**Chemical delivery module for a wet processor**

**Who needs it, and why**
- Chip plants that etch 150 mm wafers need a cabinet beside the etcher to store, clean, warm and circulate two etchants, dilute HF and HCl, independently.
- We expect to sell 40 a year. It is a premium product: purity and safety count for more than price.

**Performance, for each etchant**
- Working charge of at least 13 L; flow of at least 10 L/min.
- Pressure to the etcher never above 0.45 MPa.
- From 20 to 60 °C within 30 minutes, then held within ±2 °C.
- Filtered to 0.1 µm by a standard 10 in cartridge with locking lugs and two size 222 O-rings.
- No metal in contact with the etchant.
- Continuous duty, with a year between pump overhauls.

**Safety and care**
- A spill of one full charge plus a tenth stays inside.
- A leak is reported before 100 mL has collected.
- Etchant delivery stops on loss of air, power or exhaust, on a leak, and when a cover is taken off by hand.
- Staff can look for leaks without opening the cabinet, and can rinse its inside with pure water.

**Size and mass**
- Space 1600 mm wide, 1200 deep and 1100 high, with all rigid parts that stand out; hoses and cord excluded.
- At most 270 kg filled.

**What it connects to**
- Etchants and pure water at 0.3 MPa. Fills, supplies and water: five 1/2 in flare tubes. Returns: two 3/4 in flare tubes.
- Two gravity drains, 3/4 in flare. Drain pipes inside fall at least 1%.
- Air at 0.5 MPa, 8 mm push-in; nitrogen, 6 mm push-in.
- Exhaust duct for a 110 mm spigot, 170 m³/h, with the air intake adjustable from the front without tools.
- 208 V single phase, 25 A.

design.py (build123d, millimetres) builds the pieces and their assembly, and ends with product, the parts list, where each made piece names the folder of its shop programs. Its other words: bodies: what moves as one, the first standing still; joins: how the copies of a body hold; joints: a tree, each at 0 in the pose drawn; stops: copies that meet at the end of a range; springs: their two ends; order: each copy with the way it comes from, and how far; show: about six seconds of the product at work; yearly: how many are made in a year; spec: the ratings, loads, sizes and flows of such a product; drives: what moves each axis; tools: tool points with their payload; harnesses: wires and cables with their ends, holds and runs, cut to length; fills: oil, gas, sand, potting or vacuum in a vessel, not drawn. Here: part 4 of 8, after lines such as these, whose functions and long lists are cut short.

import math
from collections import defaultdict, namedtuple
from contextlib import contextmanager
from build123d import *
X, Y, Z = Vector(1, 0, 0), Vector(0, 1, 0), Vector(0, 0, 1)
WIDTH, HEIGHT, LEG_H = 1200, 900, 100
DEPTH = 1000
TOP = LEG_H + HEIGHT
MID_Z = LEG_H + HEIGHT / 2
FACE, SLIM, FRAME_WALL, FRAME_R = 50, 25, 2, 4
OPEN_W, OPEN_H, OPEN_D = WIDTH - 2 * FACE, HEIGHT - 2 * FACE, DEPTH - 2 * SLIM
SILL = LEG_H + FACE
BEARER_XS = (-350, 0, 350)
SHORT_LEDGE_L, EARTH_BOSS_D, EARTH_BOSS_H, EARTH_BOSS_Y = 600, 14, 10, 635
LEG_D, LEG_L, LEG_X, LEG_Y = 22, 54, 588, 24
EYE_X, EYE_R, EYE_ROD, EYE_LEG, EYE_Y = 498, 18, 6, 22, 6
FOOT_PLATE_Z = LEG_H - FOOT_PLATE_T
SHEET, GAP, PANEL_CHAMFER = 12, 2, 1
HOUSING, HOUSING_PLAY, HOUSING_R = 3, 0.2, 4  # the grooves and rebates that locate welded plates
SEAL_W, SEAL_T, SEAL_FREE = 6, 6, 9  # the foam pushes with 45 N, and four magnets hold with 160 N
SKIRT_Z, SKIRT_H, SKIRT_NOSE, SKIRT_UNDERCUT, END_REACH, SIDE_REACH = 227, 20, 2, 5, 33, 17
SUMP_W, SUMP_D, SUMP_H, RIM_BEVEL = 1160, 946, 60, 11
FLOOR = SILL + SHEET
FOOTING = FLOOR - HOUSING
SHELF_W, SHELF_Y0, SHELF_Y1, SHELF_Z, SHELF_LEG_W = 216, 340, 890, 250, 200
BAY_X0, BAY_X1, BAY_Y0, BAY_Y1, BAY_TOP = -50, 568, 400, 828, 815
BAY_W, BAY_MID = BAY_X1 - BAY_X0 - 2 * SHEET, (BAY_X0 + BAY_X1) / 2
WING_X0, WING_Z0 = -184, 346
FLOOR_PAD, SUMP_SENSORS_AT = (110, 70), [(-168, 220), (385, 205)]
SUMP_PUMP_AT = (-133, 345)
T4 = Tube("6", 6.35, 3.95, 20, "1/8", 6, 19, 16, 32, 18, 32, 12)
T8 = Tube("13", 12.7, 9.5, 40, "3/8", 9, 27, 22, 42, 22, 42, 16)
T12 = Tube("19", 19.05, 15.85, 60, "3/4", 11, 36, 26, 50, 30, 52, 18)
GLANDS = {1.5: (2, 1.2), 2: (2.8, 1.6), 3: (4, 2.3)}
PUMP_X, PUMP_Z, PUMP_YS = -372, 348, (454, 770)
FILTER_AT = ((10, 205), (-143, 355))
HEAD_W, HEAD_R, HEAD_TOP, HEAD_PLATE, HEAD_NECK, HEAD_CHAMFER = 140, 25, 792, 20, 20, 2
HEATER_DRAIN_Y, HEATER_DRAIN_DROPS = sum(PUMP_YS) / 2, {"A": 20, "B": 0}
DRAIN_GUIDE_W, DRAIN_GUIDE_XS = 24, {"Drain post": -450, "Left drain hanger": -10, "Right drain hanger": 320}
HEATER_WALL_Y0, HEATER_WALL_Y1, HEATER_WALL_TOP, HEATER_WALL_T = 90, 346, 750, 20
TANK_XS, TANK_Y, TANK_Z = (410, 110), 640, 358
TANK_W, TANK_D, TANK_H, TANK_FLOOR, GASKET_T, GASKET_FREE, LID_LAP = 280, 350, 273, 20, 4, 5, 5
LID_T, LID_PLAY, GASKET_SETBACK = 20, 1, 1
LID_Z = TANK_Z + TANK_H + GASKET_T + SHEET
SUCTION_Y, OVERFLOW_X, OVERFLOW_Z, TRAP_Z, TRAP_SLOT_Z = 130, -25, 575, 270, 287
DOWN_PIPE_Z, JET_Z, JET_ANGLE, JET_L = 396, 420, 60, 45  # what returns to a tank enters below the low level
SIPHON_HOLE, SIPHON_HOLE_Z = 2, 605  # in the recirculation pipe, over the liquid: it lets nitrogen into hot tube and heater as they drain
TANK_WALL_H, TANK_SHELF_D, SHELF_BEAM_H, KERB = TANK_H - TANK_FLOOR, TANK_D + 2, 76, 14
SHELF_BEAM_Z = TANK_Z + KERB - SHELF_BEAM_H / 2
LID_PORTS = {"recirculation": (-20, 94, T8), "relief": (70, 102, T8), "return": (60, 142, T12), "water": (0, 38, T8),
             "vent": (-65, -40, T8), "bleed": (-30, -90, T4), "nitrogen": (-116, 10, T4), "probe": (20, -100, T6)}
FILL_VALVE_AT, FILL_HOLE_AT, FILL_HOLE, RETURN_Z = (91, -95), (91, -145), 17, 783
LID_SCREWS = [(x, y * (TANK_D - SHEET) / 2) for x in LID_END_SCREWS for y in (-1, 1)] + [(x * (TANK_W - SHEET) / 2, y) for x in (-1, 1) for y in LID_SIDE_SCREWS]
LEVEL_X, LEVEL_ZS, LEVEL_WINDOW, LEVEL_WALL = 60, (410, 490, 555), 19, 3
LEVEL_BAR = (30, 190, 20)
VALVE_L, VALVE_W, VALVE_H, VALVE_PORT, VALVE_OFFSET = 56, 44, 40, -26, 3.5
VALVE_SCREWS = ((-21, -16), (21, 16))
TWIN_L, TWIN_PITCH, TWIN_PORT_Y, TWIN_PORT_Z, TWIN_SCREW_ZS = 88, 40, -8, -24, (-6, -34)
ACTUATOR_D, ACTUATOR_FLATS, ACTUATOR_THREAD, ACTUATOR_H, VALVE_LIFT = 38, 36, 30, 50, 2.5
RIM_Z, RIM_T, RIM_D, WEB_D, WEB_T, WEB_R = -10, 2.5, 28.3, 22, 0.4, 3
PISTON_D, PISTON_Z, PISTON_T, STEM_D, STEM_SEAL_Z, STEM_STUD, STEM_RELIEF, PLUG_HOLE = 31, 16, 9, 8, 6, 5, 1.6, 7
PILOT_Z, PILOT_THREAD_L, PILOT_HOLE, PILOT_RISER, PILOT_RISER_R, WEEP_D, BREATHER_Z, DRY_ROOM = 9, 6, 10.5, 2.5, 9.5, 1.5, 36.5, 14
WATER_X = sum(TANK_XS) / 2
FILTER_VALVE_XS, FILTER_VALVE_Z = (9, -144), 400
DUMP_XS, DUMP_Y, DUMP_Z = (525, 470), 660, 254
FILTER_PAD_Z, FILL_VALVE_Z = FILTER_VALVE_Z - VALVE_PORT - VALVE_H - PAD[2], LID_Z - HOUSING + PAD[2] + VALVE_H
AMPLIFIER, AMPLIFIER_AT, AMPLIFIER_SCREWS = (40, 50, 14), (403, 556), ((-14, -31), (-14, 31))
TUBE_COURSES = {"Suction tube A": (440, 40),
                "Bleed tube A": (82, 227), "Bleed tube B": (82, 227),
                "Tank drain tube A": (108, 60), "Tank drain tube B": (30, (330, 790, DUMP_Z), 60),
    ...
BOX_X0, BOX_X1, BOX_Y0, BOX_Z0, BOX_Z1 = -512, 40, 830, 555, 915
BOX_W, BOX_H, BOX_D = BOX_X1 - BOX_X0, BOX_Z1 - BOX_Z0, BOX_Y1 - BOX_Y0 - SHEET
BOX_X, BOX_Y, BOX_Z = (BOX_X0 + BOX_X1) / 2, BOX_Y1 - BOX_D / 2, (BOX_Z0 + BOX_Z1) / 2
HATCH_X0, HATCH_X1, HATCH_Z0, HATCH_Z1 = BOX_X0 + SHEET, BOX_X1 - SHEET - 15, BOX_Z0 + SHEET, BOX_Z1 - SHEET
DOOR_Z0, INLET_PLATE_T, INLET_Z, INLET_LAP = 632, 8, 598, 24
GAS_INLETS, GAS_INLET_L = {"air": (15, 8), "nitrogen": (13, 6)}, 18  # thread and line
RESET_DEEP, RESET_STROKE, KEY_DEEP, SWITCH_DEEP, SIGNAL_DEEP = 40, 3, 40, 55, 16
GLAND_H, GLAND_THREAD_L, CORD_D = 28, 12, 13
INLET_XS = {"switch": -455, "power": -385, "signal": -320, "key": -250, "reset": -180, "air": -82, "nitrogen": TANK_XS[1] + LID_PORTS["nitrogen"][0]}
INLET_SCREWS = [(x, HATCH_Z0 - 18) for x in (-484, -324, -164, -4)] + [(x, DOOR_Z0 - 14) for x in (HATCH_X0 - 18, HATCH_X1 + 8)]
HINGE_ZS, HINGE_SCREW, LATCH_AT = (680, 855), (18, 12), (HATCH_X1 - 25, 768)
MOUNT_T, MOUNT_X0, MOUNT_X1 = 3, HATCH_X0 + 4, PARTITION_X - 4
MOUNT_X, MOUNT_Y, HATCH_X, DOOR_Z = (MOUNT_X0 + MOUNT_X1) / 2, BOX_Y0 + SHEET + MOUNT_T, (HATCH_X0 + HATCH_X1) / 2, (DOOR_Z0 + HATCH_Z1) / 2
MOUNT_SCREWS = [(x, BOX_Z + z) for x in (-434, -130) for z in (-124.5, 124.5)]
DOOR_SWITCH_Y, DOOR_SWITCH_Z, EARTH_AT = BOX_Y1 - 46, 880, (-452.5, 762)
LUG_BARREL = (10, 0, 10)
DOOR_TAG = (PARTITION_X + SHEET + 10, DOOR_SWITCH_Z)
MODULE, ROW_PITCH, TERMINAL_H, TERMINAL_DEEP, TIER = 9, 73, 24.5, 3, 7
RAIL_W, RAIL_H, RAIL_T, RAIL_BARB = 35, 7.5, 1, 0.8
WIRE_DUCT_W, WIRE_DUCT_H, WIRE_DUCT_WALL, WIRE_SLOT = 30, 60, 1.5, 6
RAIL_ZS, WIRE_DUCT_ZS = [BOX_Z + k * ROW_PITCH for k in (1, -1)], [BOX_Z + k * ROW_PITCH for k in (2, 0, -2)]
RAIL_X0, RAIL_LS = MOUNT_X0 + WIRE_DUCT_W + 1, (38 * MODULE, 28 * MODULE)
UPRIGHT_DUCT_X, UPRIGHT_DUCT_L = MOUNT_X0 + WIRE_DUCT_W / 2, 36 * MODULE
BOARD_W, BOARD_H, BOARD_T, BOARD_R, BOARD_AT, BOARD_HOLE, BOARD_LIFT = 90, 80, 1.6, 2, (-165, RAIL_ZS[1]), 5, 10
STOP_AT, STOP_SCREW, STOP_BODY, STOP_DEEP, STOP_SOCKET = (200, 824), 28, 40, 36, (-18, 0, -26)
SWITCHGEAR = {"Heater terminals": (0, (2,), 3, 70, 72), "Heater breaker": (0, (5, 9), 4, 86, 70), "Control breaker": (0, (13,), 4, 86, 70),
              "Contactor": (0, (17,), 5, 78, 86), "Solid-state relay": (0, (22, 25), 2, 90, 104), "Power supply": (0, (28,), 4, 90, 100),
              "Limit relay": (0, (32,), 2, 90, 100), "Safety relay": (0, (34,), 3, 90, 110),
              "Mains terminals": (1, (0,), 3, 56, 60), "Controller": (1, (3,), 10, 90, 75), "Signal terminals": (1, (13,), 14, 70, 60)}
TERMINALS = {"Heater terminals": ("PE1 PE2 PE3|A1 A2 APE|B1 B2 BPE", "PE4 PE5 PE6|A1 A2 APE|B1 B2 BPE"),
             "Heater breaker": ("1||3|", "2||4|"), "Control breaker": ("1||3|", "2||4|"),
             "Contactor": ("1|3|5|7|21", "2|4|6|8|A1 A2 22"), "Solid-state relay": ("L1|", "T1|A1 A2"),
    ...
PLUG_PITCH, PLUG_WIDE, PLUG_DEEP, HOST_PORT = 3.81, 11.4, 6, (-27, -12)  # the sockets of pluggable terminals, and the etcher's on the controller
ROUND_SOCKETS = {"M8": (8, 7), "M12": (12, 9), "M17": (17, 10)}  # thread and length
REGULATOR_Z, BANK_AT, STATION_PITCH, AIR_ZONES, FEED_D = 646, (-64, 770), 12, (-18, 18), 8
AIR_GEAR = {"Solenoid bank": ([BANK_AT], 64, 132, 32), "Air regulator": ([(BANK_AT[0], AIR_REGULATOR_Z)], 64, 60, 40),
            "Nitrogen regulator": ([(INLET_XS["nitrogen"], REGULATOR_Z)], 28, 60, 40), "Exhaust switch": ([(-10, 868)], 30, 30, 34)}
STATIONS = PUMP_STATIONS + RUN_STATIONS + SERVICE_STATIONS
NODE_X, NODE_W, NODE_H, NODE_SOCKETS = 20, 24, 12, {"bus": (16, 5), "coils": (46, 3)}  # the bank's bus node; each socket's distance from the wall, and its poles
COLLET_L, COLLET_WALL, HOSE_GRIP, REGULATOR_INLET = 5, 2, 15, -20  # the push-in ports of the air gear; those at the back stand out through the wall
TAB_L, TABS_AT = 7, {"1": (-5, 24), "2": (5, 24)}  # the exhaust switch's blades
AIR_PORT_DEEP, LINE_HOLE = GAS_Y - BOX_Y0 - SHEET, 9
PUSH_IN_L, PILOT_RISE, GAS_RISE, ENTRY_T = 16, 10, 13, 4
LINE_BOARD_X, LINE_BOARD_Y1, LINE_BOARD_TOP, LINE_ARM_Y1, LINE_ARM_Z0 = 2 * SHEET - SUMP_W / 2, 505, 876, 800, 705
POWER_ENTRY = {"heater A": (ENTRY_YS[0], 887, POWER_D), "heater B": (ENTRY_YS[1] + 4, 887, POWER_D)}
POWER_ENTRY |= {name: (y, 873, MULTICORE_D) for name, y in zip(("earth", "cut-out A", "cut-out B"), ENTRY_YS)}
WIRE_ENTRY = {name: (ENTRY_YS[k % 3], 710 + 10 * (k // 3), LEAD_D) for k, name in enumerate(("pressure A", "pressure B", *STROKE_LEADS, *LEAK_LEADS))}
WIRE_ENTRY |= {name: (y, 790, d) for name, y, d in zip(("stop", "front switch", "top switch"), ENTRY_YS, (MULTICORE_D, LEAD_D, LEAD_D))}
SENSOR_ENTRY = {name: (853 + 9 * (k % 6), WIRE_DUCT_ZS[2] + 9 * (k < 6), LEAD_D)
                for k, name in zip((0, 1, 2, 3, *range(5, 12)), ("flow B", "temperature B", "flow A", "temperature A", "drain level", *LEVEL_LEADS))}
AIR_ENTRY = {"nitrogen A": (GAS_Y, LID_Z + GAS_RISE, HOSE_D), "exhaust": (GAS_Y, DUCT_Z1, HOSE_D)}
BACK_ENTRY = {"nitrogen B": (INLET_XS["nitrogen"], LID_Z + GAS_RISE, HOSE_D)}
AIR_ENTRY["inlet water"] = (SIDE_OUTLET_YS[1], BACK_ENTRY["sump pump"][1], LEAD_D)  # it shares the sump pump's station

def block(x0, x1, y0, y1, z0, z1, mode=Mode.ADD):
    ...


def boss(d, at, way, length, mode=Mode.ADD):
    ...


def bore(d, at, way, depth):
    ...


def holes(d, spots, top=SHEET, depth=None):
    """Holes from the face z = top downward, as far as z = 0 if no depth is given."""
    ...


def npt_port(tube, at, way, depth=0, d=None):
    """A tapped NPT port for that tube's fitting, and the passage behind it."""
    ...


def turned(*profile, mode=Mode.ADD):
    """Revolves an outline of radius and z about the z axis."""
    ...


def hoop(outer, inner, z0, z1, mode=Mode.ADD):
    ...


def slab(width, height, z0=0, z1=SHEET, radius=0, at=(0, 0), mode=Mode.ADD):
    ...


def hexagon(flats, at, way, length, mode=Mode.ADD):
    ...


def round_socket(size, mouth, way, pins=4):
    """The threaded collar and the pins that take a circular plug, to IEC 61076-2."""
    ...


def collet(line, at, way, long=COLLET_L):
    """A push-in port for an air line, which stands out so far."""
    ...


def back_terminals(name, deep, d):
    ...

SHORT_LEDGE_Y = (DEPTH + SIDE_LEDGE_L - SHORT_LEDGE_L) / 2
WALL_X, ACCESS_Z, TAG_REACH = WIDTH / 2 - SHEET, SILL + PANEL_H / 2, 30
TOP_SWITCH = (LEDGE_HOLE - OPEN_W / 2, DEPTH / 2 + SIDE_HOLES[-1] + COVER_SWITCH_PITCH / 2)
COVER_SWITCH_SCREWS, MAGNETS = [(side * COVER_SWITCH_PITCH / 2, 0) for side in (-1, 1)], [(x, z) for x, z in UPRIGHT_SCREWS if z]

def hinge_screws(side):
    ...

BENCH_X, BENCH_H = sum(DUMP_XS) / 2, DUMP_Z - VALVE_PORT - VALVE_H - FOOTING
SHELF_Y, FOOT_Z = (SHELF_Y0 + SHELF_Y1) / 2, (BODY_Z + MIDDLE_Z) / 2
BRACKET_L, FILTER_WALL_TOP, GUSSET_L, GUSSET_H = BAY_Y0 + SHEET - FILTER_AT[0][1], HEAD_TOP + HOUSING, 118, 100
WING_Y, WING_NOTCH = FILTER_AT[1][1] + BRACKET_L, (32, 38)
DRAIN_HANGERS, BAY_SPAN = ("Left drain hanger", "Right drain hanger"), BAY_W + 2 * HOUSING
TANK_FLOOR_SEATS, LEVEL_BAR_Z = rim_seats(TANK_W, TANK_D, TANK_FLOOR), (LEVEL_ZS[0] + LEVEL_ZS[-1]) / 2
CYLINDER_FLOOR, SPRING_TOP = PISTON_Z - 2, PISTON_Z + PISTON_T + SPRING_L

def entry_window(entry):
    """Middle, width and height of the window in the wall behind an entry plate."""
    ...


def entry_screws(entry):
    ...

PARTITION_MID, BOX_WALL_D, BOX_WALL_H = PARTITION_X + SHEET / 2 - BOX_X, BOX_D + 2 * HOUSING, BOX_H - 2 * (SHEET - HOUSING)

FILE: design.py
def box_wall(*entries):
    with BuildPart() as piece:
        slab(BOX_WALL_D, BOX_WALL_H)
        for entry in entries:
            middle, wide, high = entry_window(entry)
            slab(wide, high, radius=5, at=middle, mode=Mode.SUBTRACT)
            holes(4, entry_screws(entry))
    return piece.part


def make_box_left_wall():
    return box_wall(POWER_ENTRY, WIRE_ENTRY)


def make_box_right_wall():
    return box_wall(AIR_ENTRY, SENSOR_ENTRY)


def make_box_partition():
    """A window faces the end of each wire duct."""
    middle, wide, high = entry_window(SENSOR_ENTRY)
    with BuildPart() as piece:
        slab(BOX_D + HOUSING, BOX_WALL_H, at=(-HOUSING / 2, 0))
        for z in WIRE_DUCT_ZS:
            slab(wide, high, radius=5, at=(middle.X, z - BOX_Z), mode=Mode.SUBTRACT)
        holes(4, [(DOOR_SWITCH_Y - BOX_Y, DOOR_SWITCH_Z + u - BOX_Z) for u, _ in COVER_SWITCH_SCREWS])
    return piece.part


def make_control_door():
    with BuildPart() as piece:
        slab(HATCH_X1 - HATCH_X0 - 2 * GAP, HATCH_Z1 - DOOR_Z0 - 2 * GAP, radius=3)
        holes(22, [(LATCH_AT[0] - HATCH_X, LATCH_AT[1] - DOOR_Z)])
        holes(4, [(x - HATCH_X, z - DOOR_Z) for x, z in hinge_screws(1) + [DOOR_TAG]])
        with BuildSketch():
            with Locations((-70, -85), (-70, 85)):
                with GridLocations(20, 0, 14, 1):
                    SlotOverall(50, 6, rotation=90)
        extrude(amount=SHEET, mode=Mode.SUBTRACT)
    return piece.part


SWITCH_SCREWS = [(side * 27, 0) for side in (-1, 1)]


def make_inlet_plate():
    with BuildPart() as piece:
        block(HATCH_X0 - INLET_LAP - HATCH_X, HATCH_X1 + INLET_LAP - HATCH_X, HATCH_Z0 - INLET_LAP - INLET_Z, DOOR_Z0 - INLET_Z, 0, INLET_PLATE_T)
        holes(4.5, [(x - HATCH_X, z - INLET_Z) for x, z in INLET_SCREWS], INLET_PLATE_T)
        for name, d in (("power", 25), ("switch", 41), ("signal", 25), ("key", 22), ("reset", 22), *[(gas, sizes[0]) for gas, sizes in GAS_INLETS.items()]):
            holes(d, [(INLET_XS[name] - HATCH_X, 0)], INLET_PLATE_T)
        holes(4, [(INLET_XS["switch"] - HATCH_X + x, z) for x, z in SWITCH_SCREWS], INLET_PLATE_T)
    return piece.part


RAIL_SCREWS = [(RAIL_X0 + x, z) for z, long in zip(RAIL_ZS, RAIL_LS) for x in (15, long - 15)]
WIRE_DUCT_SCREWS = [(RAIL_X0 + x, z) for z in WIRE_DUCT_ZS for x in (15, RAIL_LS[0] - 15)] + [(UPRIGHT_DUCT_X, BOX_Z + side * (UPRIGHT_DUCT_L / 2 - 15)) for side in (-1, 1)]
BOARD_HOLES = [(x * (BOARD_W / 2 - BOARD_HOLE), y * (BOARD_H / 2 - BOARD_HOLE)) for x in (-1, 1) for y in (-1, 1)]


def make_mounting_plate():
    with BuildPart() as piece:
        slab(MOUNT_X1 - MOUNT_X0, HATCH_Z1 - HATCH_Z0 - 6, 0, MOUNT_T, 3)
        holes(4.5, [(x - MOUNT_X, z - BOX_Z) for x, z in MOUNT_SCREWS], MOUNT_T)
        holes(4, [(x - MOUNT_X, z - BOX_Z) for x, z in (*RAIL_SCREWS, *WIRE_DUCT_SCREWS, EARTH_AT)], MOUNT_T)
        holes(3, [(BOARD_AT[0] + x - MOUNT_X, BOARD_AT[1] + z - BOX_Z) for x, z in BOARD_HOLES], MOUNT_T)
    return piece.part


def din_rail(length):
    """Top-hat rail 35 x 7.5 to EN 60715, along x."""
    with BuildPart() as piece:
        slab(length, 27, 0, RAIL_H)
        slab(length, RAIL_W, RAIL_H - RAIL_T, RAIL_H)
        slab(length, 27 - 2 * RAIL_T, RAIL_T, RAIL_H, mode=Mode.SUBTRACT)
        holes(4.5, [(side * (length / 2 - 15), 0) for side in (-1, 1)], RAIL_T)
    return piece.part


def wire_duct(length, gaps=()):
    """A slotted duct along x. Each gap is a side, a middle and a length over which the fingers are broken out."""
    with BuildPart() as piece:
        slab(length, WIRE_DUCT_W, 0, WIRE_DUCT_H)
        slab(length, WIRE_DUCT_W - 2 * WIRE_DUCT_WALL, WIRE_DUCT_WALL, WIRE_DUCT_H, mode=Mode.SUBTRACT)
        with Locations((0, 0, WIRE_DUCT_H / 2 + 12)):
            with GridLocations(MODULE, 0, length // MODULE, 1):
                Box(WIRE_SLOT, WIRE_DUCT_W, WIRE_DUCT_H, mode=Mode.SUBTRACT)
        for side, middle, long in gaps:
            slab(long, 2 * WIRE_DUCT_WALL, WIRE_DUCT_WALL, WIRE_DUCT_H, at=(middle, side * WIRE_DUCT_W / 2), mode=Mode.SUBTRACT)
        holes(4.5, [(side * (length / 2 - 15), 0) for side in (-1, 1)], WIRE_DUCT_WALL)
    return piece.part


def make_wire_duct():
    return wire_duct(RAIL_LS[0])


def make_top_duct():
    """Its fingers are broken out over the heater terminals and the limit relay, where the heaters' cables land."""
    stations = [SWITCHGEAR[name][1:3] for name in ("Heater terminals", "Limit relay")]
    return wire_duct(RAIL_LS[0], [(-1, RAIL_LS[0] / 2 - MODULE * (first + (modules - 1) / 2), modules * MODULE) for (first,), modules in stations])


def make_bottom_duct():
    """Its fingers are broken out under the signal terminals and the controller's bus, where cables land side by side."""
    (first,), modules = SWITCHGEAR["Signal terminals"][1:3]
    return wire_duct(RAIL_LS[0], [(1, RAIL_LS[0] / 2 - MODULE * (first + (modules - 1) / 2), (modules + 2) * MODULE)])


def make_upright_duct():
    windows = [entry_window(entry) for entry in (POWER_ENTRY, WIRE_ENTRY)]
    return wire_duct(UPRIGHT_DUCT_L, [*[(-1, middle.Y, high + MODULE) for middle, _, high in windows], *[(1, z - BOX_Z, 5 * MODULE) for z in WIRE_DUCT_ZS]])


def duct_cover(length):
    """Its lips clip in between the fingers; z = 0 is the top of the duct."""
    inside = WIRE_DUCT_W - 2 * WIRE_DUCT_WALL
    with BuildPart() as piece:
        slab(length, WIRE_DUCT_W, 0, WIRE_DUCT_WALL)
        slab(length, inside, -2, 0)
        slab(length, inside - 2, -2, 0, mode=Mode.SUBTRACT)
    return piece.part


def rail_foot(wide, high):
    """Its hook and its spring latch reach under the flanges of the rail, whose top is z = 0."""
    slab(wide, high, -5, 0)
    slab(wide, RAIL_W, -RAIL_T, 0, mode=Mode.SUBTRACT)
    slab(wide, RAIL_W - 2 * RAIL_BARB, -5, 0, mode=Mode.SUBTRACT)


def make_end_clamp():
    with BuildPart() as piece:
        rail_foot(MODULE, 50)
        slab(MODULE, 50, 0, 28)
        with Locations((0, 0, 28)):
            with GridLocations(0, 20, 1, 2):
                Cylinder(3, 24, mode=Mode.SUBTRACT)  # the wells of its screws
    return piece.part


def terminal_spots(name):
    """Each terminal's name, side (1 above), and the floor of its entry in the device's coordinates, with the pitch of its row."""
    _, _, modules, high, _ = SWITCHGEAR[name]
    for side, row in zip((1, -1), TERMINALS[name]):
        columns = [column.split() for column in row.split("|")]
        pitch = modules * MODULE / len(columns)
        for k, tiers in enumerate(columns):
            for tier, pin in enumerate(tiers):
                yield pin, side, Vector(pitch * ((len(columns) - 1) / 2 - k), side * (high / 2 - TERMINAL_DEEP), TERMINAL_H + TIER * (tier - (len(tiers) - 1) / 2)), pitch


def rail_device(name):
    """Each wire has an entry of its own, above or below, and the well of its screw or pusher in the shoulder."""
    _, _, modules, high, deep = SWITCHGEAR[name]
    wide, spots = modules * MODULE - 0.5, list(terminal_spots(name))
    entry = 6 if spots[0][3] == MODULE else 3
    with BuildPart() as piece:
        rail_foot(wide, high)
        slab(wide, high, 0, 0.65 * deep)
        slab(wide, high / 2, 0, deep)
        with Locations(*[(at.X, side * (high / 2 - 7 - 4 * (at.Z - TERMINAL_H) / TIER), 0.65 * deep) for _, side, at, _ in spots]):
            Box(entry, 3, 4, mode=Mode.SUBTRACT)
        with Locations(*[at + Y * side * TERMINAL_DEEP for _, side, at, _ in spots]):
            Box(entry, 2 * TERMINAL_DEEP, TIER - 1, mode=Mode.SUBTRACT)
        if name == "Controller":
            slab(4 * PLUG_PITCH + 1, PLUG_WIDE, deep - PLUG_DEEP, deep, at=HOST_PORT, mode=Mode.SUBTRACT)
    return piece.part


def air_gear_body(name):
    _, wide, high, deep = AIR_GEAR[name]
    slab(wide - 8, high + 22, 0, 3, 3)
    slab(wide, high, 0, deep, 3)
    holes(4.5, [(0, side * (high / 2 + 6)) for side in (-1, 1)], 3)
    for _, *port in air_outlets(name):
        collet(*port)
    return deep


def zone_ports(name):
    """Place and outward way of two 1/8 NPT ports, for the pumps' air and for the pilots'. The bank takes one at each end."""
    ways = (Y, -Y) if name == "Solenoid bank" else (Y, Y)
    return [(Vector(x, 0, AIR_PORT_DEEP) + way * AIR_GEAR[name][2] / 2, way) for x, way in zip(AIR_ZONES, ways)]


def air_outlets(name):
    """The push-in ports by which lines leave that unit: the line and its size, the port's root in the unit's coordinates, its way and its length."""
    ((x0, z0),), wide, *_ = AIR_GEAR[name]
    for line, (across, z, d) in (AIR_ENTRY | BACK_ENTRY).items():
        if name == {"exhaust": "Exhaust switch", "nitrogen": "Nitrogen regulator"}.get(line.split()[0], "Solenoid bank"):
            if line in AIR_ENTRY:
                yield line, d, Vector(-wide / 2, z - z0, across - BOX_Y0 - SHEET), -X, COLLET_L
            else:
                yield line, d, Vector(x0 - across, z - z0, 0), -Z, SHEET + COLLET_L


def make_solenoid_bank():
    top = AIR_GEAR["Solenoid bank"][2] / 2 + NODE_H
    with BuildPart() as piece:
        deep = air_gear_body("Solenoid bank")
        with Locations((0, 0, deep + 15)):
            with GridLocations(0, STATION_PITCH, 1, len(STATIONS)):
                Box(58, STATION_PITCH - 2, 30)
        block(NODE_X - NODE_W / 2, NODE_X + NODE_W / 2, len(STATIONS) * STATION_PITCH / 2 + 1, top, 0, deep + 30)
        for out, poles in NODE_SOCKETS.values():
            with Locations((NODE_X, top, out)):
                Box(PLUG_WIDE, 2 * PLUG_DEEP, poles * PLUG_PITCH + 1, mode=Mode.SUBTRACT)
        for at, way in zone_ports("Solenoid bank"):
            npt_port(T4, at, -way)
    return piece.part


def regulator(gas, knobs=(0,), outlets=()):
    name = f"{gas.title()} regulator"
    with BuildPart() as piece:
        deep = air_gear_body(name)
        for x in knobs:
            boss(26, (x, 12, deep), Z, 30)
            bore(21, (x, 12, deep + 30), -Z, 2)  # the gauge's dial lies in the knob
        for at, way in outlets:
            npt_port(T4, at, -way)
        collet(GAS_INLETS[gas][1], (knobs[-1], REGULATOR_INLET, deep), Z)
    return piece.part


def make_exhaust_switch():
    side = AIR_GEAR["Exhaust switch"][1] / 2
    with BuildPart() as piece:
        air_gear_body("Exhaust switch")
        with Locations(*[(side + TAB_L / 2, *spot) for spot in TABS_AT.values()]):
            Box(TAB_L, 0.8, 4.8)
    return piece.part


def entry_plate(entry):
    """Each line pierces a membrane, which grips it."""
    middle, wide, high = entry_window(entry)
    with BuildPart() as piece:
        slab(wide + 8, high + 26, 0, ENTRY_T, 6, middle)
        for y, z, d in entry.values():
            holes(d, [(y - BOX_Y, z - BOX_Z)], ENTRY_T)
        holes(4.5, entry_screws(entry), ENTRY_T)
    return piece.part


def make_leak_board():
    with BuildPart() as piece:
        slab(BOARD_W, BOARD_H, 0, BOARD_T, BOARD_R)
        holes(3.2, BOARD_HOLES, BOARD_T)
    return piece.part


def make_earth_lug():
    reach, _, high = LUG_BARREL
    with BuildPart() as piece:
        block(3, reach, -2.5, 2.5, 0, 1)
        hoop(9, 4.3, 0, 1)
        boss(6, LUG_BARREL, -Z, high)
        bore(3.6, LUG_BARREL, -Z, high - 1)
    return piece.part


def make_board_spacer():
    with BuildPart() as piece:
        hexagon(5.5, (0, 0, 0), Z, BOARD_LIFT)
        boss(3, (0, 0, 0), -Z, MOUNT_T)
        bore(3, (0, 0, BOARD_LIFT), -Z, 7)
    return piece.part


def hinge_leaf(side):
    """The pin lies along z, and the leaf toward side x; it bears on y = -5."""
    with BuildPart() as piece:
        block(*sorted((side * 5, side * 25)), -5, -1, -20, 20)
        for z0, z1 in ([(-9.9, 9.9)] if side > 0 else [(-20, -10), (10, 20)]):
            boss(9, (0, 0, z0), Z, z1 - z0)
            block(*sorted((0, side * 5)), -4, -1, z0, z1)
        boss(4.1 if side > 0 else 4, (0, 0, -20), Z, 40, Mode.SUBTRACT if side > 0 else Mode.ADD)
        for z in (-1, 1):
            bore(4.5, (side * HINGE_SCREW[0], 0, z * HINGE_SCREW[1]), -Y, 5)
    return piece.part


def make_latch_housing():
    with BuildPart() as piece:
        turned((5.05, -SHEET), (11, -SHEET), (11, 0), (14, 0), (13, 4), (5.05, 4))
    return piece.part


def make_latch_insert():
    with BuildPart() as piece:
        turned((0, -SHEET - 0.1), (5, -SHEET - 0.1), (5, 4.1), (8, 4.1), (8, 7), (0, 7))
        slab(7, 7, -SHEET - 3, -SHEET)
        block(-1, 1, -8, 8, 5, 7, Mode.SUBTRACT)
        bore(4, (0, 0, -SHEET - 3), Z, 10)
    return piece.part


def make_latch_cam():
    with BuildPart() as piece:
        slab(45, 16, 0, 3, 4, (14.5, 0))
        chamfer(piece.edges().group_by(Axis.Z)[-1], 1.5)  # it rides onto the panel, and draws the door in
        slab(7, 7, mode=Mode.SUBTRACT)
    return piece.part


def make_main_switch():
    with BuildPart() as piece:
        slab(66, 56, 0, 4, 5)
        boss(40, (0, 0, 0), -Z, SWITCH_DEEP)
        back_terminals("switch", SWITCH_DEEP, 7)
        holes(4.5, SWITCH_SCREWS, 4)
        bore(8.1, (0, 0, 4), -Z, 20)
    return piece.part


def make_switch_handle():
    with BuildPart() as piece:
        turned((0, -15), (4, -15), (4, 4.1), (19, 4.1), (18, 10), (0, 10))
        slab(10, 42, 8, 28, 4)
    return piece.part


def make_key_switch():
    with BuildPart() as piece:
        turned((0, -KEY_DEEP), (9, -KEY_DEEP), (9, -16), (11, -16), (11, 0), (15, 0), (14, 6), (0, 6))
        back_terminals("key", KEY_DEEP, 3)
        bore(12.1, (0, 0, 6), -Z, 18)
    return piece.part


def make_service_key():
    with BuildPart() as piece:
        boss(12, (0, 0, 7), -Z, 18.9)
        block(-1, 1, -4, 4, 7, 12)
        boss(20, (-1, 0, 20), X, 2)
    return piece.part


def make_reset_switch():
    with BuildPart() as piece:
        turned((0, -RESET_DEEP), (9, -RESET_DEEP), (9, -16), (11, -16), (11, 0), (15, 0), (14, 8), (0, 8))
        bore(16.1, (0, 0, 8), -Z, 14 + RESET_STROKE)
        back_terminals("reset", RESET_DEEP, 3)
    return piece.part


def make_reset_button():
    with BuildPart() as piece:
        turned((0, -6), (8, -6), (8, 8, 1), (0, 8))
    return piece.part


def make_stop_station():
    with BuildPart() as piece:
        turned((0, -STOP_DEEP), (STOP_BODY / 2, -STOP_DEEP, 3), (STOP_BODY / 2, 0), (35, 0), (35, 4, 1.5), (15, 4), (15, 12), (0, 12))
        holes(4.5, [(0, -STOP_SCREW), (0, STOP_SCREW)], 4)
        block(-STOP_BODY, STOP_SOCKET[0] + ROUND_SOCKETS["M12"][1], -STOP_BODY, STOP_BODY, -STOP_DEEP, -SHEET - 4, Mode.SUBTRACT)
        round_socket("M12", STOP_SOCKET, -X, 8)  # it lies within the body's outline, and so passes the panel's hole
        bore(20.1, (0, 0, 12), -Z, 20)
    return piece.part


def make_stop_button():
    with BuildPart() as piece:
        turned((0, -4), (10, -4), (10, 18), (20, 20), (20, 26), (14, 30), (0, 31))
    return piece.part


def panel_gland(thread, flats, high, hole):
    with BuildPart() as piece:
        boss(thread, (0, 0, 0), -Z, GLAND_THREAD_L)
        hexagon(flats, (0, 0, 0), Z, 5)
        boss(flats - 2, (0, 0, 5), Z, high - 5)
        bore(hole, (0, 0, -GLAND_THREAD_L), Z, high + GLAND_THREAD_L)
    return piece.part


def make_signal_socket():
    with BuildPart() as piece:
        turned((0, -SIGNAL_DEEP), (12.5, -SIGNAL_DEEP), (12.5, 0), (16, 0), (16, 3), (13, 3), (13, 20), (10.5, 20), (10.5, 6), (0, 6))
        back_terminals("signal", SIGNAL_DEEP, 2)  # only the solder cups in use are drawn
    return piece.part


# PFA tubes, cut, heat-bent and flared. The flare under each nut is drawn plain

def bent_tube(name):
    """A tube along its route: it starts at the origin along z, and bends toward x first."""
    tube, corners = routes[name]
    with BuildPart() as piece:
        with BuildLine() as path:
            if len(corners) > 2:
                FilletPolyline(*corners, radius=tube.bend)
            else:
                Line(*corners)
        with BuildSketch():
            Circle(tube.d / 2)
            Circle(tube.bore / 2, mode=Mode.SUBTRACT)
        sweep(path=path.wire())
    return piece.part


def make_suction_tube_a():
    return bent_tube("Suction tube A")


def make_suction_tube_b():
    return bent_tube("Suction tube B")


def make_discharge_tube_a():
    return bent_tube("Discharge tube A")


def make_discharge_tube_b():
    return bent_tube("Discharge tube B")


def make_riser_tube_a():
    return bent_tube("Riser tube A")


def make_riser_tube_b():
    return bent_tube("Riser tube B")


def make_filtrate_tube_a():
    return bent_tube("Filtrate tube A")


def make_filtrate_tube_b():
    return bent_tube("Filtrate tube B")


def make_hot_tube_a():
    return bent_tube("Hot tube A")


def make_hot_tube_b():
    return bent_tube("Hot tube B")


SIPHON_HOLE_AT = BAY_TOP - VALVE_H - T8.straight + T8.grip - SIPHON_HOLE_Z


def make_recirculation_tube():
    with BuildPart() as piece:
        add(bent_tube("Recirculation tube"))
        bore(SIPHON_HOLE, (0, 0, SIPHON_HOLE_AT), X, T8.d)
    return piece.part


def make_relief_tube():
    return bent_tube("Relief tube")


def make_supply_tube():
    return bent_tube("Supply tube")


def make_return_tube():
    return bent_tube("Return tube")


def make_fill_tube():
    return bent_tube("Fill tube")


def make_dip_tube():
    return bent_tube("Dip tube")


def make_rinse_tube():
    return bent_tube("Rinse tube")


def make_dump_tube_a():
    return bent_tube("Dump tube A")


def make_dump_tube_b():
    return bent_tube("Dump tube B")


def make_vent_tube_a():
    return bent_tube("Vent tube A")


def make_vent_tube_b():
    return bent_tube("Vent tube B")


def make_bleed_tube_a():
    return bent_tube("Bleed tube A")


def make_bleed_tube_b():
    return bent_tube("Bleed tube B")


def make_tank_drain_tube_a():
    return bent_tube("Tank drain tube A")


def make_tank_drain_tube_b():
    return bent_tube("Tank drain tube B")


def make_bowl_drain_tube_a():
    return bent_tube("Bowl drain tube A")


def make_bowl_drain_tube_b():
    return bent_tube("Bowl drain tube B")


def make_waste_tube_a():
    return bent_tube("Waste tube A")


def make_waste_tube_b():
    return bent_tube("Waste tube B")


def make_sample_tube_a():
    return bent_tube("Sample tube A")


def make_sample_tube_b():
    return bent_tube("Sample tube B")


def make_sump_tube():
    return bent_tube("Sump tube")


def make_heater_drain_tube_a():
    return bent_tube("Heater drain tube A")


def make_heater_drain_tube_b():
    return bent_tube("Heater drain tube B")


def make_water_feed_tube():
    return bent_tube("Water feed tube")


def make_overflow_link():
    return bent_tube("Overflow link")


def make_overflow_tube():
    return bent_tube("Overflow tube")


def make_water_inlet_tube():
    return bent_tube("Water inlet tube")


def make_water_link():
    return bent_tube("Water link")


def make_gun_feed_tube():
    return bent_tube("Gun feed tube")


def make_flush_feed_tube():
    return bent_tube("Flush feed tube")


def make_manifold_flush_tube():
    return bent_tube("Manifold flush tube")


def make_header_flush_tube():
    return bent_tube("Header flush tube")


# The layout: where each copy stands, how it comes in, and what it is joined to

places, bodies, routes = defaultdict(list), defaultdict(list, frame=[]), {}
ports, pilots, leads = {}, {}, {}  # mouths of flare nuts, of air fittings, and of the sockets and sleeves where leads leave their devices
grips, saddles = {}, {}  # the middles of clips, grommets and membranes; the faces on which looms are tied, each with its outward way
stages = {}  # the copies after which the harnesses are laid
joins, joints, stops, springs, drives, harnesses, order = ([] for _ in range(7))
benches, open_ends = [order], []
Port = namedtuple("Port", "copy at way")


def pose(at, z=Z, x=None):
    """A place whose z and x axes point those ways."""
    return Location(Plane(at, x_dir=x, z_dir=z))


def point(place, *at):
    return (place * Pos(*at)).position


def heading(place, way):
    return point(place, *way) - place.position


def listed(vector):
    return [round(v, 4) for v in vector]


def put_all(piece, spots, way=None, travel=None, to=(), by=None, body=None, **step):
    """Copies that go in at one step, from that way; each is joined to the copies in `to`."""
    names = []
    for spot in spots:
        places[piece].append(spot)
        names.append(f"{piece}-{len(places[piece])}")
    joins.extend([name, other, by] for name in names for other in to)
    if body:
        bodies[body] += names
    benches[-1].append({"put": names, **({"from": listed(way), "travel": travel} if way is not None else {}), **step})
    return list(names)


def put(piece, spot, *more, **words):
    return put_all(piece, [spot], *more, **words)[0]


def fit_all(piece, spots, travel=30, **words):
    """Copies that go in along their own z axis."""
    return put_all(piece, spots, heading(spots[0], Z), travel, **words)


def fit(piece, spot, travel=30, **words):
    return fit_all(piece, [spot], travel, **words)[0]


def with_last(piece, spot, body=None):
    """The moving part of the bought unit that was put last."""
    name = put(piece, spot, body=body)
    benches[-1].pop()
    benches[-1][-1]["put"].append(name)
    return name


@contextmanager
def group(name, way=None, travel=None, **step):
    """What is put meanwhile is built on the bench, and then goes in as one."""
    benches.append([])
    yield
    steps = benches.pop()
    benches[-1] += [{"group": name, "steps": steps}, {"put": ["@" + name], **({"from": listed(way), "travel": travel} if way is not None else {}), **step}]


def joint(name, kind, place, span, on="frame", **words):
    """A joint along or about the z axis of place; it moves the body of the same name."""
    joints.append({"name": name, "type": kind, "on": on, "moves": name, "at": listed(place.position), "axis": listed(heading(place, Z)), "range": span, **words})


def stop(name, at, *between):
    stops.append({"joint": name, "at": at, "between": between})


def elastic(copy, place, fixed_z, body, moving_z):
    """A spring or bellows along the z axis of place: one end stands still, the other goes with that body."""
    springs.append({"copy": copy, "from": ["frame", listed(point(place, 0, 0, fixed_z))], "to": [body, listed(point(place, 0, 0, moving_z))]})


def leaving(port, reach):
    """The mouth of a port, and the first corner of what leaves it."""
    return [port.at, port.at + port.way * reach]


def stage(name):
    stages[name] = benches[-1][-1]["put"][-1]


def fit_connector(tube, at, way, piece=None):
    return Port(fit(piece or f"Connector {tube.name}", pose(at, way), tube.thread + 3), Vector(at) + way * tube.straight, way)


def fit_elbow(tube, at, way, toward, piece=None):
    return Port(fit(piece or f"Elbow {tube.name}", pose(at, way, toward), tube.thread + 3), Vector(at) + way * tube.rise + toward * tube.reach, toward)


def lay_tube(name, tube, first, last, *course, way=None, travel=30, gland=None):
    """A tube from one flare nut to another: by the course given, by its course in the list, or else straight.
    A short one is pushed on from that way, and the fitting at its other end may follow later."""
    start, end, course = ports[first], ports[last], course or TUBE_COURSES.get(name, ())
    corners = [start.at - start.way * tube.grip]
    if course:
        corners += [start.at + start.way * course[0], *map(Vector, course[1:-1])]
    if len(course) > 1:
        corners.append(end.at + end.way * course[-1])
    corners.append(end.at - end.way * tube.grip)
    aside = corners[2] - corners[1] if course else None
    place = pose(corners[0], start.way, aside - start.way * aside.dot(start.way) if course else None)
    routes.setdefault(name, (tube, [point(place.inverse(), *c) for c in corners]))
    # A long tube is threaded between what stands there, and bows enough to go onto both noses
    copy = put(name, place, way, travel, [p.copy for p in (start, end, gland) if p and p.copy], "clamp", **({"in_place": "threaded"} if way is None else {}))
    open_ends.extend((copy, port) for port in (first, last) if not ports[port].copy)
    return copy


def ahead(start, end):
    """How far one port lies ahead of another."""
    return (ports[end].at - ports[start].at).dot(ports[start].way)


def lay_corner(name, tube, start, end, **how):
    """A tube with one square bend."""
    lay_tube(name, tube, start, end, ahead(start, end), **how)


def fit_actuator(name, place, valve_body, toward=None):
    """Diaphragm, cylinder, piston, spring and cap on one seat. The pilot port takes a connector, or an elbow that points the way given."""
    up = heading(place, Z)
    fit("Rim O-ring", place * Pos(0, 0, RIM_Z - GLANDS[1.5][1] / 2), 20)
    with group(f"{name} actuator", up, 30):
        cylinder = put("Valve cylinder", place)
        with group(f"{name} piston", up, 70):
            piston = put("Valve piston", place, body=name)
            put("Piston O-ring", place * Pos(0, 0, PISTON_Z + PISTON_T / 2), up, 50, body=name)
            put("Stem O-ring", place * Pos(0, 0, STEM_SEAL_Z), -up, 30, body=name)
        put("Web support", place, -up, 20, body=name)
        diaphragm = put("Diaphragm", place, -up, 20, body=name)
        spring = fit("Valve spring", place * Pos(0, 0, PISTON_Z + PISTON_T), 40)
        cap = fit("Valve cap", place, 20)
    pilot = pose(point(place, ACTUATOR_FLATS / 2, 0, PILOT_Z), heading(place, X), toward)
    if toward is None:
        pilots[name] = Port(fit("Pilot fitting", pilot, 8), point(pilot, 0, 0, PUSH_IN_L), heading(place, X))
    else:
        pilots[name] = Port(fit("Pilot elbow", pilot, 8), point(pilot, PUSH_IN_L, 0, PILOT_RISE), toward)
    joint(name, "slide", place * Pos(0, 0, PISTON_Z), [0, VALVE_LIFT])
    stop(name, 0, diaphragm, valve_body)
    stop(name, VALVE_LIFT, piston, cap)
    elastic(spring, place, SPRING_TOP, name, PISTON_Z + PISTON_T)
    drives.append({"joint": name, "by": [cylinder, piston], "rated": 350, "peak": 420, "speed": 25, "brake": False})  # 705 mm2 at 0.5 and 0.6 MPa


def fit_valve(name, place, inlet=None, outlet=None, screws_from=(), pilot_side=Y, pilot_way=None, fed_under_seat=False, straight=None):
    """A single valve on its pad. Each end takes a straight connector, or an elbow that points the way given.
    Fed under its seat, a shut valve keeps the supply off its diaphragm's web."""
    up, flow = heading(place, Z), heading(place, X)
    with group(f"{name} valve", up, 20):
        fit_actuator(name, pose(place.position, up, pilot_side), put("Valve body", place * Rot(0, 0, 180 * fed_under_seat)), pilot_way)
        ends = [(point(place, side * VALVE_L / 2, 0, VALVE_PORT), flow * side) for side in (-1, 1)]
        for word, end, toward in zip(("in", "out"), ends, (inlet, outlet)):
            ports[f"{name} {word}"] = fit_connector(T8, *end, straight) if toward is None else fit_elbow(T8, *end, toward)
    put_all("Screw M5x50", [place * Pos(x, y, 0) for x, y in VALVE_SCREWS], path=[listed(up * 115), *screws_from])


def fit_twin_valve(names, place, pilot_side=Y, pilot_way=None):
    """A twin body with both actuators; its +y side lies on the wall. Gives its two ends and two outlets as point and way."""
    body = put("Twin valve body", place)
    for name, side in zip(names, (-1, 1)):
        fit_actuator(name, pose(point(place, side * TWIN_PITCH / 2, 0, 0), Z, pilot_side), body, pilot_way)
    ends = [(point(place, side * TWIN_L / 2, TWIN_PORT_Y, TWIN_PORT_Z), heading(place, X * side)) for side in (-1, 1)]
    return ends, [(point(place, side * TWIN_PITCH / 2, 0, -VALVE_H), -Z) for side in (-1, 1)]


def screw_twin_valve(place):
    fit_all("Screw M5x55", [pose(point(place, 0, -VALVE_W / 2, z), heading(place, -Y)) for z in TWIN_SCREW_ZS], 60)


def fit_sensor(name, piece, place, long, travel=30):
    leads[name] = Port(fit(piece, place, travel), point(place, 0, 0, long), heading(place, Z))


def front(x, y, z):
    """The place of an upright plate whose rear face is at y."""
    return pose((x, y, z), -Y, X)


def side_on(x, y, z):
    """The place of an upright plate whose left face is at x."""
    return pose((x, y, z), X, Y)


def rear(x, y, z):
    """The place of a part that faces the rear."""
    return pose((x, y, z), Y, -X)


def weld(piece, place, way, *to, travel=30):
    return put(piece, place, way, travel, to, "weld")


def fit_skirt(piece, x, y, inward, wall, by="weld", z=SKIRT_Z):
    put(piece, pose((x, y, z), Z, inward.cross(Z)), inward, 10, [wall], by)

def build_frame():
    """Two mitred end frames, joined by side rails and bearers. Gives the members that carry the sump."""
    corner_x, rail_z = (WIDTH - FACE) / 2, (HEIGHT - FACE) / 2
    rails, posts, sides, ties = {}, {}, {}, []
    for y, inward, setback in ((0, Y, SHEET + SEAL_T), (DEPTH, -Y, SHEET)):
        mid, ledge_y = y + inward.Y * SLIM / 2, y + inward.Y * setback

        def near(i=None, k=None):
            return [name for (a, b), name in sides.items() if a == i or b == k]

        def ledge_on(at, toward, *to):
            return pose(at, inward, toward.cross(inward)), -inward, *to

        rails[-1] = put("Long rail", pose((0, mid, MID_Z - rail_z), inward.cross(Z), -Z), -inward if y else None, 30, near(k=-1) + ties, "weld")
        for i in (-1, 1):
            posts[i] = weld("Post", pose((i * corner_x, mid, MID_Z), Z, X * i), -inward, rails[-1], *near(i=i))
        rails[1] = weld("Long rail", pose((0, mid, MID_Z + rail_z), Z.cross(inward), Z), -inward, *posts.values(), *near(k=1))
        for i in (-1, 1):
            weld("Long ledge", *ledge_on((0, ledge_y, MID_Z + i * OPEN_H / 2), -Z * i, rails[i]))
            weld("Upright ledge", *ledge_on((i * OPEN_W / 2, ledge_y, MID_Z), -X * i, posts[i]))
        if not y:
            for i in (-1, 1):
                for k in (-1, 1):
                    sides[i, k] = weld("Side rail", pose((i * corner_x, DEPTH / 2, MID_Z + k * rail_z), Y, X), Y, posts[i], rails[k])
            ties = [weld("Bearer", pose((x, DEPTH / 2, MID_Z - rail_z), Y, Z), Y, rails[-1]) for x in BEARER_XS]
        for i in (-1, 1):
            corner = pose((i * LEG_X, y + inward.Y * LEG_Y, FOOT_PLATE_Z), Z, X * i)
            plate = weld("Foot plate", corner, -Z, rails[-1], sides[i, -1])
            weld("Leg", corner * Pos(0, 0, -LEG_L), -Z, plate)
            weld("Tie-down eye", pose((i * EYE_X, y + inward.Y * EYE_Y, FOOT_PLATE_Z - EYE_ROD / 2), Z, X * inward.Y), -Z, plate)
        weld("Long ledge", pose((0, y + inward.Y * SLIM, TOP - SHEET), -Z, inward.cross(-Z)), Z, rails[1])
    for i in (-1, 1):
        piece, y = ("Side ledge", DEPTH / 2) if i > 0 else ("Short ledge", SHORT_LEDGE_Y)
        weld(piece, pose((i * OPEN_W / 2, y, TOP - SHEET), -Z, -Y * i), Z, sides[i, 1])
        for k in (-1, 1):
            weld("Side ledge", pose((i * WALL_X, DEPTH / 2, MID_Z + k * OPEN_H / 2), -X * i, Y * i * k), X * i, sides[i, k])
    weld("Earth boss", pose((TOP_SWITCH[0], EARTH_BOSS_Y, LEDGE_UNDER), -Z), -Z, "Short ledge-1")
    for number, (x, y) in enumerate((x, y) for x in (-LEG_X, LEG_X) for y in (LEG_Y, DEPTH - LEG_Y)):
        with group(f"foot {number + 1}", -Z, 40):
            put("Levelling foot", Pos(x, y, 0))
            fit("Lock nut M12", Pos(x, y, FOOT_PLATE_Z - LEG_L - 6), 45)
    return [sides[-1, -1], sides[1, -1], *ties]


def build_sump(bearers):
    """The tray, and what stands in its grooves but for the tank bay. Gives the floor and the line board."""
    floor, wall_z = put("Sump floor", Pos(0, DEPTH / 2, SILL), to=bearers, by="rests"), (FOOTING + FLOOR + SUMP_H) / 2
    walls = [weld("Sump long wall", facing(0, (DEPTH + i * SUMP_D) / 2, wall_z), Z, floor) for facing, i in ((rear, -1), (front, 1))]
    sides = [weld("Sump side wall", pose((i * (SUMP_W / 2 - SHEET), DEPTH / 2, wall_z), X * i, Y * i), Z, floor, *walls, travel=70) for i in (-1, 1)]
    weld("Heater wall", side_on(SHEET - SUMP_W / 2, HEATER_WALL_Y0, FLOOR), Z, floor, sides[0])
    with group("line board", Z, 90):
        board = put("Line board", side_on(LINE_BOARD_X - SHEET, 0, 0), to=[floor, sides[0], "Heater wall-1"], by="weld")
        fit_mounts(board)
    fit_mounts(floor, sides[1], "Heater wall-1")
    for x, y in (*SUMP_SENSORS_AT, SUMP_PUMP_AT):
        weld("Floor pad", Pos(x, y, FOOTING), Z, floor)
    legs = [weld("Shelf leg", front(PUMP_X, y + SHEET / 2, FLOOR), Z, floor) for y in PUMP_YS]
    fit_mounts(legs[0])
    shelf = weld("Pump shelf", Pos(PUMP_X, SHELF_Y, SHELF_Z - SHEET), Z, *legs)
    fit_mounts(shelf)
    weld("Drain post", side_on(DRAIN_GUIDE_XS["Drain post"] - SHEET / 2, HEATER_DRAIN_Y, 0), Z, shelf)
    weld("Valve bench", Pos(BENCH_X, DUMP_Y, FOOTING), Z, floor)
    for loop, x in zip("AB", DUMP_XS):
        fit_valve(f"dump {loop}", pose((x, DUMP_Y, DUMP_Z - VALVE_PORT), Z, -Y))
    return floor, board


def build_bay(floor):
    """The walls round the tanks, and the filters' brackets. Gives the members on which tanks and duct lie."""
    with group("tank bay", Z, 200):
        shelf = put("Tank shelf", Pos(BAY_MID, TANK_Y, TANK_Z - SHEET))
        weld("Tank cleat", Pos(WATER_X, TANK_Y, TANK_Z - HOUSING), Z, shelf)
        for piece in DRAIN_HANGERS:
            weld(piece, side_on(DRAIN_GUIDE_XS[piece] - SHEET / 2, HEATER_DRAIN_Y, 0), -Z, shelf)
        beams = [weld("Shelf beam", facing(BAY_MID, TANK_Y + i * (TANK_SHELF_D / 2 + SHEET), SHELF_BEAM_Z), Y * i, shelf) for facing, i in ((rear, -1), (front, 1))]
        bay = [weld(piece, side_on(x, BAY_Y0 + SHEET, FLOOR), way, floor, shelf, *beams) for piece, x, way in (("Bay wall", BAY_X0, -X), ("Right bay wall", BAY_X1 - SHEET, X))]
        amplifier, (wide, high, deep) = pose((BAY_X1 - SHEET, *AMPLIFIER_AT), -X, -Y), AMPLIFIER
        leads["drain level"] = Port(fit("Fibre amplifier", amplifier), point(amplifier, wide / 2 - 5, 0, 0), (2 * X + Y).normalized())
        leads["fibre"] = leads["drain level"]._replace(at=point(amplifier, wide / 4, -high / 4, deep), way=-X)
        fit_all("Button screw M4x12", [amplifier * Pos(u, v, 3) for u, v in AMPLIFIER_SCREWS])
    inner = put("Inner wall", front(BAY_X0, BAY_Y0 + SHEET, FLOOR), to=[floor, bay[0]], by="weld", path=[[0, 0, SHEET], [0, -30, 0]])
    wing = weld("Wing wall", front(WING_X0, WING_Y, WING_Z0), -X, bay[0])
    for (x, y), wall, valve_x in zip(FILTER_AT, (inner, wing), FILTER_VALVE_XS):
        face = y + BRACKET_L - SHEET
        gusset = weld("Filter gusset", side_on(x - SHEET / 2, face, HEAD_TOP), -Y, wall)
        weld("Filter bracket", Pos(x, y, HEAD_TOP), Z, wall, gusset)
        weld("Valve pad", Pos(valve_x, face - VALVE_W / 2, FILTER_PAD_Z), -Y, wall)
    return shelf, inner, bay


def hang_down_pipes(loop, at):
    """Three tubes pass through glands in the lid. The first two slide down in them to come off their valves."""
    glands = {name: fit_connector(LID_PORTS[name][2], at[name], Z, f"Tube gland {LID_PORTS[name][2].name}") for name in ("return", "relief", "recirculation")}

    def over(name, z):
        return at[name] + Z * (z - LID_Z)

    jet = heading(Rot(-JET_ANGLE, 0, 0), -Z)
    ports[f"recirculate {loop} out"] = Port(None, over("recirculation", BAY_TOP - VALVE_H - T8.straight), -Z)
    ports[f"relief {loop}"] = Port(None, over("relief", BAY_TOP + TWIN_PORT_Z - T8.reach), -Z)
    ports[f"jet {loop}"] = Port(None, over("recirculation", JET_Z) + jet * (JET_L - T8.grip), -jet)
    for name in ("relief", "return"):
        ports[f"{name} {loop} foot"] = Port(None, over(name, DOWN_PIPE_Z + LID_PORTS[name][2].grip), Z)
    # The bent tube goes in from below, and is flared afterwards
    lay_tube("Recirculation tube", T8, f"recirculate {loop} out", f"jet {loop}", ports[f"recirculate {loop} out"].at.Z - JET_Z, way=-Z, travel=130, gland=glands["recirculation"])
    lay_tube("Relief tube", T8, f"relief {loop}", f"relief {loop} foot", way=Z, travel=320, gland=glands["relief"])
    lay_corner("Return tube", T12, f"return {loop} union", f"return {loop} foot", way=Z, travel=320, gland=glands["return"])


def build_tank(loop, x, suction_side, shelf):
    """Welded tank, lid, fill valve and sensors. Its floor lies with the suction port toward that side in y."""
    wall_z, bar_y, lid = TANK_Z + TANK_FLOOR, TANK_Y + TANK_D / 2 - HOUSING, Pos(x, TANK_Y, LID_Z)
    with group(f"tank {loop}", Z, 720):
        base = pose((x, TANK_Y, TANK_Z), Z, X * suction_side)
        floor = put("Tank floor", base, to=[shelf], by="rests")
        weld("Vortex plate", base * Pos(0, SUCTION_Y, TANK_FLOOR), Z, floor)
        ends = [weld("Tank front", front(x, TANK_Y - TANK_D / 2 + SHEET, wall_z), Z, floor), weld("Tank back", front(x, TANK_Y + TANK_D / 2, wall_z), Z, floor)]
        for i in (-1, 1):
            weld("Tank side", side_on(x + (i * (TANK_W - SHEET) - SHEET) / 2, TANK_Y, wall_z), Z, floor, *ends, travel=TANK_H)
        weld("Level bar", rear(x + LEVEL_X, bar_y, LEVEL_BAR_Z), Y, ends[1])
        for word, z in zip(("low", "work", "full"), LEVEL_ZS):
            fit_sensor(f"level {loop} {word}", "Level sensor", rear(x + LEVEL_X, bar_y + LEVEL_BAR[2], z), 36)
        ports[f"suction {loop}"] = fit_elbow(T12, (x, TANK_Y + suction_side * SUCTION_Y, TANK_Z), -Z, -X)
        ports[f"tank drain {loop}"] = fit_elbow(T8, (x, TANK_Y, TANK_Z), -Z, X if suction_side > 0 else Y)
        ports[f"overflow {loop}"] = fit_elbow(T12, (x + OVERFLOW_X, TANK_Y + TANK_D / 2, OVERFLOW_Z), Y, -Z, "Overflow check valve")
        fit("Lid gasket", lid * Pos(0, 0, -SHEET - GASKET_T))
        with group(f"lid {loop}", Z, 280):
            plate = put("Tank lid", lid * Pos(0, 0, -LID_T))
            weld("Valve pad", lid * Pos(*FILL_VALVE_AT, -HOUSING) * Rot(0, 0, -90), Z, plate)
            fit_mounts(plate)
            fit("Lid grommet", lid * Pos(*FILL_HOLE_AT), 20)
            fit_valve(f"fill {loop}", lid * Pos(*FILL_VALVE_AT, FILL_VALVE_Z - LID_Z) * Rot(0, 0, -90), outlet=-Z, fed_under_seat=True, straight="Orifice connector")
            at = {name: point(lid, u, v, 0) for name, (u, v, _) in LID_PORTS.items()}
            ports[f"lid {loop} water"] = fit_elbow(T8, at["water"], Z, X * suction_side)
            for name in ("vent", "bleed"):
                ports[f"lid {loop} {name}"] = fit_connector(LID_PORTS[name][2], at[name], Z)
            hang_down_pipes(loop, at)
            ports[f"dip {loop}"] = Port(None, point(lid, *FILL_HOLE_AT, -40), Z)
            lay_tube("Dip tube", T8, f"fill {loop} out", f"dip {loop}", way=-Z, travel=60)
            pilots[f"nitrogen {loop}"] = Port(fit("Gas elbow", pose(at["nitrogen"], Z, Y), 10), at["nitrogen"] + Z * GAS_RISE + Y * PUSH_IN_L, Y)
            fit_sensor(f"temperature {loop}", "Temperature probe", pose(at["probe"]), 40, 260)
        fit_all("Screw M5x30", [lid * Pos(u, v) for u, v in LID_SCREWS])


def build_overflow():
    """Both links go onto the tee on the bench, and then up onto the tanks' check valves. The tee lies in a trap 65 deep."""
    middle = (ports["overflow A"].at + ports["overflow B"].at) / 2
    with group("overflow", path=[[0, 0, -T12.grip - 4], [0, 90, 0]]):
        fit_tee("overflow tee", T12, pose((middle.X, middle.Y, TRAP_Z), X, -Y), 80)
        for loop, leg in zip("AB", ("overflow tee in", "overflow tee out")):
            lay_corner("Overflow link", T12, f"overflow {loop}", leg, way=ports[leg].way)
